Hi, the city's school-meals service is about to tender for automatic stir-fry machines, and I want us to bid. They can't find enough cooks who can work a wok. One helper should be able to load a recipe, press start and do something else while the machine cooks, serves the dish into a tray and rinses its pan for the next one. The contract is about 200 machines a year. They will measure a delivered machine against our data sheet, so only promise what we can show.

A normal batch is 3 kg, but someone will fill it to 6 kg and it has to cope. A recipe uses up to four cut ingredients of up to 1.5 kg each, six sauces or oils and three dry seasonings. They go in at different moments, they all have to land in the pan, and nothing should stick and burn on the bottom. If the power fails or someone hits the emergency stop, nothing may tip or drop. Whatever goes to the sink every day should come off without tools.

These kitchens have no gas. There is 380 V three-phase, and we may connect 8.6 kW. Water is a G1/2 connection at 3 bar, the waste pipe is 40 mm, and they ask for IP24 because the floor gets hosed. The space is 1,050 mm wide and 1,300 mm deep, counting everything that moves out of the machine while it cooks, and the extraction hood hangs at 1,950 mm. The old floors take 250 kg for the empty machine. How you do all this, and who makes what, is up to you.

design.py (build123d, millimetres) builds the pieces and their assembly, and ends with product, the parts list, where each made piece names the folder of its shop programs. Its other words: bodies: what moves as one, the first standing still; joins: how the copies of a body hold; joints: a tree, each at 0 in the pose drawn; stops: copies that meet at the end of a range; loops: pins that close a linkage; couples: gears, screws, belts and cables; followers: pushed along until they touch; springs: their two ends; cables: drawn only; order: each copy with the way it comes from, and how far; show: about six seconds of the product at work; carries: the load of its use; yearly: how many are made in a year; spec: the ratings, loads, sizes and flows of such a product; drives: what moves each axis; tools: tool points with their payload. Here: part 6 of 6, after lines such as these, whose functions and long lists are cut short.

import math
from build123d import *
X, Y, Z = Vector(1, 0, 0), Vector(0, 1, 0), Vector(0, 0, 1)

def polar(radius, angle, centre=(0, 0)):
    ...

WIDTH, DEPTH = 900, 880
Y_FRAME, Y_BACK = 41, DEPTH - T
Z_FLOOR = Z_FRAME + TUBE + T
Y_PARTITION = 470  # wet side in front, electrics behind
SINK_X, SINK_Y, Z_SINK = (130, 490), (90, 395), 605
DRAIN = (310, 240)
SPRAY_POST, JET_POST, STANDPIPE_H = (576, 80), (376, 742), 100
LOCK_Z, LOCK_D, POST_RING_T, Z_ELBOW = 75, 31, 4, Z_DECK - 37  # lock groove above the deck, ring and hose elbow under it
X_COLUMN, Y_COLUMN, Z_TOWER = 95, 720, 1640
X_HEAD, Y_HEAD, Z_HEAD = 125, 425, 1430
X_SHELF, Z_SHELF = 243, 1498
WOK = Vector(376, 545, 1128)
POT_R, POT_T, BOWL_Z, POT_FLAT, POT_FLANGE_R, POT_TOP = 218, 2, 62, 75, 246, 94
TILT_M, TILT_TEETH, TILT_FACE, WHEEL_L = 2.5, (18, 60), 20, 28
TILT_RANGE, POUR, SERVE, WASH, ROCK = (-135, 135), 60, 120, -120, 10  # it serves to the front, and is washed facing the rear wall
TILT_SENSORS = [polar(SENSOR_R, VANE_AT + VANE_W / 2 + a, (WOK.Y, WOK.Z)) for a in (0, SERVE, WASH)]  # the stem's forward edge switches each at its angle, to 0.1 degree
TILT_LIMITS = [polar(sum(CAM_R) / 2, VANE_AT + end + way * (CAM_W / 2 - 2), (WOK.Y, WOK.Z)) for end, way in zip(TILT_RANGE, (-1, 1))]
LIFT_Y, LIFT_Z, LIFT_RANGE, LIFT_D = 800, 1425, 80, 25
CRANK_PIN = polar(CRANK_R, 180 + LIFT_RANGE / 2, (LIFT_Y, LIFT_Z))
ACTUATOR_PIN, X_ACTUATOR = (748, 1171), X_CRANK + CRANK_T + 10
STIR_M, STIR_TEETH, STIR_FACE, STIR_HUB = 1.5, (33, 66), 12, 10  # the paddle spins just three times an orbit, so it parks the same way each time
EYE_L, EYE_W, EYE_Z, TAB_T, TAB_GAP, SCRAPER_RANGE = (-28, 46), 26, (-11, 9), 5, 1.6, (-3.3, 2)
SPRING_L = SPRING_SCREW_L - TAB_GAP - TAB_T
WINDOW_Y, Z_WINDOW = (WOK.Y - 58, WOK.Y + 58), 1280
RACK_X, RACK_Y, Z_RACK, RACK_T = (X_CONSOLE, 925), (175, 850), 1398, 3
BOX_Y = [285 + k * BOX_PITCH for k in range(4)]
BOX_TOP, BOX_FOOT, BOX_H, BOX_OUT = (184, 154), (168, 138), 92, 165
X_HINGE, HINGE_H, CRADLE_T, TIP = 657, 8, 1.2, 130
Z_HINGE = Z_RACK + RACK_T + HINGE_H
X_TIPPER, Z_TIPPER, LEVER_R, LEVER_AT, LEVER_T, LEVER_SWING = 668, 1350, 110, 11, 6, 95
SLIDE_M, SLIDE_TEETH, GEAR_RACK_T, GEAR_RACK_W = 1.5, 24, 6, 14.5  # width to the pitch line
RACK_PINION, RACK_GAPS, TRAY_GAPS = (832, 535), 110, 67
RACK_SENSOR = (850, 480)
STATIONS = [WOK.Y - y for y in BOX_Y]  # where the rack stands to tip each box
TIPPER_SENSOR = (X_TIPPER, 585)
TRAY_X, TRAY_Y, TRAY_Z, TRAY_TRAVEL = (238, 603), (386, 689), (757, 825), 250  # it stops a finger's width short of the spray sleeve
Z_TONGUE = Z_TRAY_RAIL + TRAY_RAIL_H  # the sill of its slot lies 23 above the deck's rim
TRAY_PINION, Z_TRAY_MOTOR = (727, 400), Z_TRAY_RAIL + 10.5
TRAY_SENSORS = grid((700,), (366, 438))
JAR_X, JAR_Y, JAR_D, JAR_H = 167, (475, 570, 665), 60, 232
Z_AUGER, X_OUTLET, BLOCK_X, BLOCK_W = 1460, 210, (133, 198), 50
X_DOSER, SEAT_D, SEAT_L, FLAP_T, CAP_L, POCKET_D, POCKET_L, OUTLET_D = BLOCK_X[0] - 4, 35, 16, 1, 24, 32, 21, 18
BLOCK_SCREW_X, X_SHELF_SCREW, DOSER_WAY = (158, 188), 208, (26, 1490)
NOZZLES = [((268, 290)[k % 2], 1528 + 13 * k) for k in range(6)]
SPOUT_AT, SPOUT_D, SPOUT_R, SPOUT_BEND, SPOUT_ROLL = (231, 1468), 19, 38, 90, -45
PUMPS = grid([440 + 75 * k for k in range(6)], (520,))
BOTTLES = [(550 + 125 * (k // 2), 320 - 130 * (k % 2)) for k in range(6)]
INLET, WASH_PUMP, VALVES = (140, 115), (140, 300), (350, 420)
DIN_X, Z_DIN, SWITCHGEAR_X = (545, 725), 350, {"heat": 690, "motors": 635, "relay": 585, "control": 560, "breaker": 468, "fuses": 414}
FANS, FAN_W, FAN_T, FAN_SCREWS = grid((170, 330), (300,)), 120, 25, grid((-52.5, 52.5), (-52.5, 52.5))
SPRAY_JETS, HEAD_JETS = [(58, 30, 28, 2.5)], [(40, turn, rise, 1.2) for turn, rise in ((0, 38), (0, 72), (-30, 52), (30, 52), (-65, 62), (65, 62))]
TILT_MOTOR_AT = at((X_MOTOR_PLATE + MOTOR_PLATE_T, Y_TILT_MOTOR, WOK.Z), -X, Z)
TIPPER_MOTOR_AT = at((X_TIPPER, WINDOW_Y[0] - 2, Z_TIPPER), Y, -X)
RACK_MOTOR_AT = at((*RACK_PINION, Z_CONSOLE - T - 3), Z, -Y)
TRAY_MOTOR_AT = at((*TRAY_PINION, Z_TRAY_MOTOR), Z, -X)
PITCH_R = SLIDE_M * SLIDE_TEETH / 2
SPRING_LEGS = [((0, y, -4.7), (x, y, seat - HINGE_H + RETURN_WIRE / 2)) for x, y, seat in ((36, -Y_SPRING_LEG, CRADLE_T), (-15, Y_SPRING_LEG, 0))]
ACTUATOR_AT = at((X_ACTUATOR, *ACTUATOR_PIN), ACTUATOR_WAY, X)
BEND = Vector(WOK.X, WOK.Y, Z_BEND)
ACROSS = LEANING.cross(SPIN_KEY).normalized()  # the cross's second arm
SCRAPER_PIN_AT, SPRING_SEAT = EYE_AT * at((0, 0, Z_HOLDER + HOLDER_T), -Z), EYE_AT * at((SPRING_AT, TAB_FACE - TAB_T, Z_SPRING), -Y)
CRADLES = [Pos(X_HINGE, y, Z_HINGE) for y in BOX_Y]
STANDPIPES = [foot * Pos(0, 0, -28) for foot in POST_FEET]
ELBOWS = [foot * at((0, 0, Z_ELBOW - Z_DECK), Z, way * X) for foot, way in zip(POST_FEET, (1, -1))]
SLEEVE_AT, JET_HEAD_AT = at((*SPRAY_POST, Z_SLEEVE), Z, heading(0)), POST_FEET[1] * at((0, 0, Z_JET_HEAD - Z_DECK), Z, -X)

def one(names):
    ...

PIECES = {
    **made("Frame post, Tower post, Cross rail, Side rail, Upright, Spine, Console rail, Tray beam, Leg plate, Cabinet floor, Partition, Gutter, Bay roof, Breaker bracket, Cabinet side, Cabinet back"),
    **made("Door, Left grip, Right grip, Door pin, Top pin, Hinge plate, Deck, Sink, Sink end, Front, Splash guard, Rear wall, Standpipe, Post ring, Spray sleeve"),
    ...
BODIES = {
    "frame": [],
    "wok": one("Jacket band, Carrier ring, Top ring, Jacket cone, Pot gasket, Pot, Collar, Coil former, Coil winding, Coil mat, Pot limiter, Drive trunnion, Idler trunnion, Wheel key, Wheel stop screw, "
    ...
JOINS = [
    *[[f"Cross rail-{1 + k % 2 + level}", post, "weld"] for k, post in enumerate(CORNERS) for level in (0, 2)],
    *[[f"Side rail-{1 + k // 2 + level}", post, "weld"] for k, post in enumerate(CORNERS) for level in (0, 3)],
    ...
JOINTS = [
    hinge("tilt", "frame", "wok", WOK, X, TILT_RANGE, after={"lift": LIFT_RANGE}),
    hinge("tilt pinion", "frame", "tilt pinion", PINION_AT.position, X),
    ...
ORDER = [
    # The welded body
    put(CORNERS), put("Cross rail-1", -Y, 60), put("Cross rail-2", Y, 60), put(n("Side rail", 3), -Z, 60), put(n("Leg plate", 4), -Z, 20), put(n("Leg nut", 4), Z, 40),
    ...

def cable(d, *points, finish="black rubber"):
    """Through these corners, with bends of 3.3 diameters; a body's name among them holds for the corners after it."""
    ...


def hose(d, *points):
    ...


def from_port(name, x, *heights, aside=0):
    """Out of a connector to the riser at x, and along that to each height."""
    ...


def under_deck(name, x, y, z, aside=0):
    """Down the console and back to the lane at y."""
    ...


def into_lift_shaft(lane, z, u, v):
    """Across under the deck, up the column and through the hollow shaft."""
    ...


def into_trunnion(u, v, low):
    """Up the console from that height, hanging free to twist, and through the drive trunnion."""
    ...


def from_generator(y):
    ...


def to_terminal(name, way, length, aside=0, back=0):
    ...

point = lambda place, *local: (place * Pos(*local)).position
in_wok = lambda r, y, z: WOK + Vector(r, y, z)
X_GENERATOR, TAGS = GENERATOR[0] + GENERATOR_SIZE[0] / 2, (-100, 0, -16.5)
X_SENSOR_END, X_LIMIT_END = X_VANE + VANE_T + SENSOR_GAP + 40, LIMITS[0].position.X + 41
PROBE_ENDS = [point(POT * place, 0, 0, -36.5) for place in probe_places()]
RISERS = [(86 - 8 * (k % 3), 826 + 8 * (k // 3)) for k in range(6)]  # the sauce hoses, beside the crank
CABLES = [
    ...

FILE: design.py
    # Coil, probes, limiter and fan, through the drive trunnion
    *[cable(6, *from_generator(700 + 2 * u), *into_trunnion(u, 0, 420), in_wok(215, u, 0), in_wok(215, u, -38), in_wok(189, u, -75), finish="orange rubber") for u in (-3.3, 3.3)],
    cable(3, *from_generator(720), *into_trunnion(1.7, -5.6, 420), in_wok(222, 1.7, -5.6), in_wok(222, 1.7, -50), in_wok(158, 0, -189), in_wok(6, 0, -189), PROBE_ENDS[0]),
    cable(3, *from_generator(728), *into_trunnion(4.8, 4.8, 420), in_wok(222, 4.8, 4.8), in_wok(222, 26, -50), PROBE_ENDS[1] + (PROBE_ENDS[1] - WOK - Z * BOWL_Z) * 0.08, PROBE_ENDS[1]),
    cable(3, *to_terminal("heat", -1, 24, 20, 14)[::-1], (848.8, 514, 284), *into_trunnion(-4.8, 4.8, 284), in_wok(222, -4.8, 4.8), in_wok(222, -24, -50), PROBE_ENDS[2] + (PROBE_ENDS[2] - WOK - Z * BOWL_Z) * 0.08, PROBE_ENDS[2]),
    cable(3, *from_port("valves", 830, 800, aside=9), *into_trunnion(-1.7, -5.6, 800), in_wok(222, -1.7, -5.6), in_wok(222, -15, -50), in_wok(148, -15, -206), in_wok(60, -15, -206)),
    # Tilt
    cable(8, point(TILT_MOTOR_AT, -230, 10, -45), point(TILT_MOTOR_AT, -468, 10, -45), (801, 586, 660), (801, 586, 452), (SWITCHGEAR_X["fuses"], 586, 452), *to_terminal("fuses", 1, 60, 0, 12)),
    cable(5, *from_port("tilt", 822, 860), point(TILT_MOTOR_AT, -268, -10, -25), point(TILT_MOTOR_AT, -230, -10, -25)),

    *[cable(3, *from_port("vane", 828 + 4 * k, aside=3 * k - 3), (828 + 4 * k, y, z), (X_SENSOR_END, y, z)) for k, (y, z) in enumerate(TILT_SENSORS)],
    *[cable(3, (X_LIMIT_END, y, z), (812, y, z), (812, y, 870 - 5 * k), point(TILT_MOTOR_AT, -258 - 5 * k, 0, -20 - 5 * k), point(TILT_MOTOR_AT, -230, 0, -20 - 5 * k)) for k, (y, z) in enumerate(TILT_LIMITS)],
    # Lift and stirrer
    cable(5, *under_deck("lift", 790, 610, 666), (X_ACTUATOR + 50, 610, 666), (X_ACTUATOR + 50, 780, 666), (X_ACTUATOR, 780, 700), (X_ACTUATOR, 780, 1050), "actuator", point(ACTUATOR_AT, 0, 42, -25), point(ACTUATOR_AT, 0, 42, 13)),
    cable(3, *under_deck("arm", 785, 604, 666), (X_ACTUATOR + 56, 604, 666), (X_ACTUATOR + 56, 786, 666), (X_ACTUATOR + 8, 786, 700), (X_ACTUATOR + 8, 786, 1050), "actuator", point(ACTUATOR_AT, 8, 42, -25), point(ACTUATOR_AT, 8, 42, 13)),
    cable(6, *to_terminal("fuses", 1, 72, -12, 12)[::-1], (402, 586, 464), (700, 586, 464), (700, 586, 657), *into_lift_shaft(586, 657, -2.8, 0), (WOK.X - 6, LIFT_Y - 2.8, LIFT_Z), (WOK.X - 6, 764, LIFT_Z)),
    cable(4, *under_deck("stir", 816, 570, 658), *into_lift_shaft(570, 658, 2.6, -2), (WOK.X + 6, LIFT_Y + 2.6, LIFT_Z - 2), (WOK.X + 6, 764, LIFT_Z - 2)),
    cable(3, *under_deck("slides", 810, 578, 658, -6), *into_lift_shaft(578, 658, 2.6, 2.4), (420, LIFT_Y + 2.6, LIFT_Z + 2.4), (420, WOK.Y - 6, LIFT_Z + 2.4), (408, WOK.Y - 24, LIFT_Z + 2.4)),
    # Rack, tipper and tray
    cable(4, *from_port("rack", RACK_PINION[0], 1300), point(RACK_MOTOR_AT, -130, 0, -80.5), point(RACK_MOTOR_AT, -130, 0, TAGS[2]), point(RACK_MOTOR_AT, -94.4, 0, TAGS[2])),
    cable(5, *from_port("tipper", 838, Z_TIPPER), point(TIPPER_MOTOR_AT, -170, 0, -23), point(TIPPER_MOTOR_AT, -137, 0, -23)),
    cable(4, *from_port("tray", 849, Z_TRAY_MOTOR + TAGS[2]), point(TRAY_MOTOR_AT, -122, 0, TAGS[2]), point(TRAY_MOTOR_AT, -94.4, 0, TAGS[2])),
    cable(3, *from_port("slides", RACK_SENSOR[0], 1320, aside=6), (*RACK_SENSOR, 1320), (*RACK_SENSOR, Z_RACK - 42)),
    cable(3, *from_port("slides", 780, 1252, aside=3), (780, TIPPER_SENSOR[1], 1252), (*TIPPER_SENSOR, 1252), (*TIPPER_SENSOR, Z_WINDOW - 12)),
    *[cable(3, *from_port("slides", 760 - 4 * k, 726, aside=-3 * k), (760 - 4 * k, y, 726), (x, y, 726), (x, y, Z_TONGUE - GEAR_RACK_T - 42)) for k, (x, y) in enumerate(TRAY_SENSORS)],
    # Dosers, pumps, valves and fans
    *[cable(4, *under_deck("dosers", 796 + 5 * k, 618 + 5 * k, 674, 3 * k - 3), (125 + 5 * k, 618 + 5 * k, 674), (125 + 5 * k, 772, 674), (x, 772, 674), (x, 772, DOSER_WAY[1]), (x, y, DOSER_WAY[1]), (x, y, Z_AUGER), (X_DOSER - 73, y, Z_AUGER))
      for k, (y, x) in enumerate(zip(JAR_Y, (DOSER_WAY[0] + u for u in (-4.5, 0, 4.5))))],
    *[cable(3, *under_deck("pumps", 764 + 4 * k, 548 + 4 * k, 664, 3 * k - 8), (764 + 4 * k, 548 + 4 * k, z), (x, 548 + 4 * k, z), (x, Y_PARTITION + 62, z)) for k, (x, z) in enumerate(PUMPS)],
    cable(5, *under_deck("wash", 786, 434, 462), (WASH_PUMP[0], 434, 462), (WASH_PUMP[0], 434, Z_FLOOR + 44), (WASH_PUMP[0], WASH_PUMP[1] + 90, Z_FLOOR + 44)),
    *[cable(3, *under_deck("valves", 750 + 4 * k, VALVES[1], 444 + 4 * k, 3 * k - 6), (x, VALVES[1], 444 + 4 * k), (x, VALVES[1], Z_FLOOR + 72)) for k, x in enumerate(range(VALVES[0] + 40, VALVES[0] - 41, -40))],
    *[cable(3, *under_deck("valves", 730 + 4 * k, 598 + 4 * k, 690, 3 + 3 * k), (730 + 4 * k, 598 + 4 * k, 400), (x, 598 + 4 * k, 400), (x, Y_BACK - 12, 400), (x, Y_BACK - 12, z + 60)) for k, (x, z) in enumerate(FANS)],
    # Sauces: bottle to pump, and pump to nozzle by the column
    *[hose(7, (*bottle, Z_FLOOR + 240), (*bottle, 594), (x + 12, Y_PARTITION - 16, 594), (x + 12, Y_PARTITION - 16, z + 34)) for bottle, (x, z) in zip(BOTTLES, PUMPS)],
    *[hose(7, (x - 12, Y_PARTITION - 16, z + 34), (x - 12, Y_PARTITION - 16, 580), (x - 12, 406 - 8 * k, 580), (88 - 8 * k, 406 - 8 * k, 580), (88 - 8 * k, 406 - 8 * k, 686), (88 - 8 * k, v, 686),
           (u, v, 900), (u, v, height), (outlet, v, height), (outlet, Y_COLUMN + 20, height)) for k, ((x, z), (u, v), (outlet, height)) in enumerate(zip(PUMPS, RISERS, NOZZLES))],
    # Water: inlet, booster pump, valves; then to both wash jets and the spout
    hose(12, (INLET[0], INLET[1] + 24, Z_FLOOR + 44), (WASH_PUMP[0], WASH_PUMP[1] - 76, Z_FLOOR + 44)),
    hose(12, (WASH_PUMP[0] + 52, WASH_PUMP[1] - 40, Z_FLOOR + 44), (233, WASH_PUMP[1] - 40, Z_FLOOR + 44), (233, VALVES[1], Z_FLOOR + 20), (VALVES[0] - 76, VALVES[1], Z_FLOOR + 20)),
    *[hose(10, (x, VALVES[1] - 30, Z_FLOOR + 20), (x, 345, Z_FLOOR + 20), (x, 345, 560), *rest) for x, rest in (
        (VALVES[0] + 40, [(SPRAY_POST[0] + 30, 150, 560), (SPRAY_POST[0], 170, Z_ELBOW), (SPRAY_POST[0], SPRAY_POST[1] + 28, Z_ELBOW)]),
        (VALVES[0], [(VALVES[0], 430, 560), (VALVES[0], 430, Z_ELBOW), point(ELBOWS[1], 0, 82, 0), point(ELBOWS[1], 0, 28, 0)]),
        (VALVES[0] - 40, [(60, 345, 560), (60, 345, 705), (60, 770, 705), (30, 818, 790), (30, 818, 1512), (SPOUT_AT[0], 818, 1512), (SPOUT_AT[0], 760, SPOUT_AT[1]), (SPOUT_AT[0], Y_HEAD + 4, SPOUT_AT[1])]))],
]

product = {
    "name": "Automatic stir-fry machine",
    "yearly": 200,
    "pieces": PIECES,
    "bodies": BODIES,
    "joins": JOINS,
    "joints": JOINTS,
    "stops": [{"joint": f"box {k}", "at": end, "between": [f"Cradle-{k}", "Rack-1"]} for k in (1, 2, 3, 4) for end in (0, TIP)]
    + [{"joint": "lift", "at": 0, "between": one("Lift crank, Arm stop screw")}] + [{"joint": "scraper", "at": end, "between": one("Spring tab, Scraper eye")} for end in SCRAPER_RANGE]
    + [{"joint": name, "at": 0, "between": [f"Strike-{k}", f"Door magnet-{k}"]} for k, name in ((1, "left door"), (2, "right door"))],
    "loops": [
        {"between": ["actuator rod", "arm"], "at": [X_ACTUATOR, *CRANK_PIN], "axis": list(X)},
        {"between": ["paddle", "cross"], "at": list(BEND + ACROSS * 6.5), "axis": list(ACROSS)},
    ],
    "couples": [
        {"follows": "tilt pinion", "drive": "tilt", "ratio": -TILT_TEETH[1] / TILT_TEETH[0], "between": one("Tilt pinion, Tilt wheel")},
        {"follows": "stir motor", "drive": "stir", "ratio": -STIR_TEETH[1] / STIR_TEETH[0], "between": one("Stir pinion, Orbit wheel")},
        {"follows": "inner shaft", "drive": "stir motor", "ratio": -STIR_TEETH[1] / STIR_TEETH[0], "between": one("Stir pinion-2, Spin wheel")},
        {"follows": "rack pinion", "drive": "rack", "ratio": -math.degrees(1 / PITCH_R), "between": one("Slide pinion, Feeder gear rack")},
        {"follows": "tray pinion", "drive": "tray", "ratio": math.degrees(1 / PITCH_R), "between": one("Slide pinion-2, Tray gear rack")},
    ],
    "followers": [{"joint": f"box {k}", "between": [f"Cradle-{k}", "Roller-1"], "toward": -1} for k in (1, 2, 3, 4)]
    + [{"joint": f"limit {k}", "between": [f"Limit plunger-{k}", "Vane-1"], "toward": -1} for k in (1, 2)] + [{"joint": "scraper", "between": one("Blade, Pot"), "toward": 1}],
    "springs": [{"copy": f"Cradle spring-{k}", "from": ["rack", list(place.position + Vector(SPRING_LEGS[1][1]))], "to": [f"cradle {k}", list(place.position + Vector(SPRING_LEGS[0][1]))]}
                for k, place in enumerate(CRADLES, 1)]
    + [{"copy": "Scraper spring-1", "from": ["scraper", list(SPRING_SEAT.position)], "to": ["spindle", list(point(SPRING_SEAT, 0, 0, SPRING_L))]}],
    # Only the tilt has a brake; lift, rack, tipper and tray are held by their self-locking screw or worm
    # The stirrer's torque is that of its one motor, which orbit and paddle share.
    "drives": [
        {"joint": "tilt", "by": one("Tilt motor, Tilt motor shaft"), "rated": 95, "peak": 150, "speed": 25, "brake": True},
        {"joint": "lift", "by": one("Actuator, Actuator rod"), "rated": 46, "peak": 60, "speed": 20, "brake": True},
        {"joint": "stir", "by": one("Stir motor, Stir motor shaft"), "rated": 19, "peak": 32, "speed": 240},
        {"joint": "rack", "by": one("Slide motor, Slide motor shaft"), "rated": 95, "peak": 180, "speed": 56, "brake": True},
        {"joint": "tipper", "by": one("Tipper motor, Tipper motor shaft"), "rated": 6, "peak": 8, "speed": 150, "brake": True},
        {"joint": "tray", "by": one("Slide motor-2, Slide motor shaft-2"), "rated": 95, "peak": 180, "speed": 56, "brake": True},
        *[{"joint": f"doser {k}", "by": [f"Doser motor-{k}", f"Doser motor shaft-{k}"], "rated": 0.6, "peak": 1.5, "speed": 360} for k in (1, 2, 3)],
    ],
    "tools": [{"on": "Pot-1", "at": list(WOK - Z * 100), "payload_kg": 6}, {"on": "Tray-1", "at": [sum(TRAY_X) / 2, sum(TRAY_Y) / 2, TRAY_Z[0]], "payload_kg": 6},
              {"on": "Ingredient box-3", "at": [X_HINGE + BOX_OUT, BOX_Y[2], Z_HINGE + 30], "payload_kg": 1.5}],
    "cables": CABLES,
    "order": ORDER,
    "show": [
        {"move": {"lift": 0, "rack": STATIONS[2], "stir": 360}, "seconds": 0.8},
        {"move": {"tipper": LEVER_SWING, "doser 1": 360, "doser 2": 360, "doser 3": 360}, "seconds": 0.6},
        {"move": {"lift": 0, "tipper": 0, "stir": 720}, "seconds": 0.8},
        {"move": {"lift": LIFT_RANGE, "rack": STATIONS[0], "tray": TRAY_TRAVEL}, "seconds": 0.7},
        {"move": {"tilt": POUR}, "seconds": 0.5},
        {"move": {"tilt": SERVE, "tray": 0}, "seconds": 0.7},  # the tray stays under the lip
        {"move": {"tilt": 0, "tray": TRAY_TRAVEL}, "seconds": 0.7},  # the cook takes the dish
        {"move": {"tilt": WASH - ROCK}, "seconds": 0.7},  # the tray stays out of the wash
        {"move": {"tilt": WASH + ROCK}, "seconds": 0.3},
        {"move": {"tilt": 0, "rack": 0}, "seconds": 0.6},
        {"move": {"lift": 0, "tray": 0}, "seconds": 0.6},
    ],
    "carries": [{"on": ["Pot-1"], "newtons": 60}, {"on": ["Tray-1"], "newtons": 60}],
    "spec": {
        "size": [RACK_X[1], DEPTH, Z_SHELF + JAR_H + 22],
        "grams": 207000,
        "volts": 380, "watts": 8600, "ip": 24,
        "flows": [
            {"of": "water", "bar": 3, "in": list(STANDPIPES[0].position + Z * 2), "out": list(point(SLEEVE_AT, *polar(22, 90 + SPRAY_JETS[0][1]), SPRAY_JETS[0][0] + 22 * math.tan(math.radians(SPRAY_JETS[0][2])))), "bore": 2},
            {"of": "water", "bar": 0.02, "in": [*DRAIN, Z_SINK - 5], "out": [*DRAIN, Z_SINK - 440], "bore": 30},
        ],
        "mates": [["Water inlet-1", "G1/2"]],
    },
}
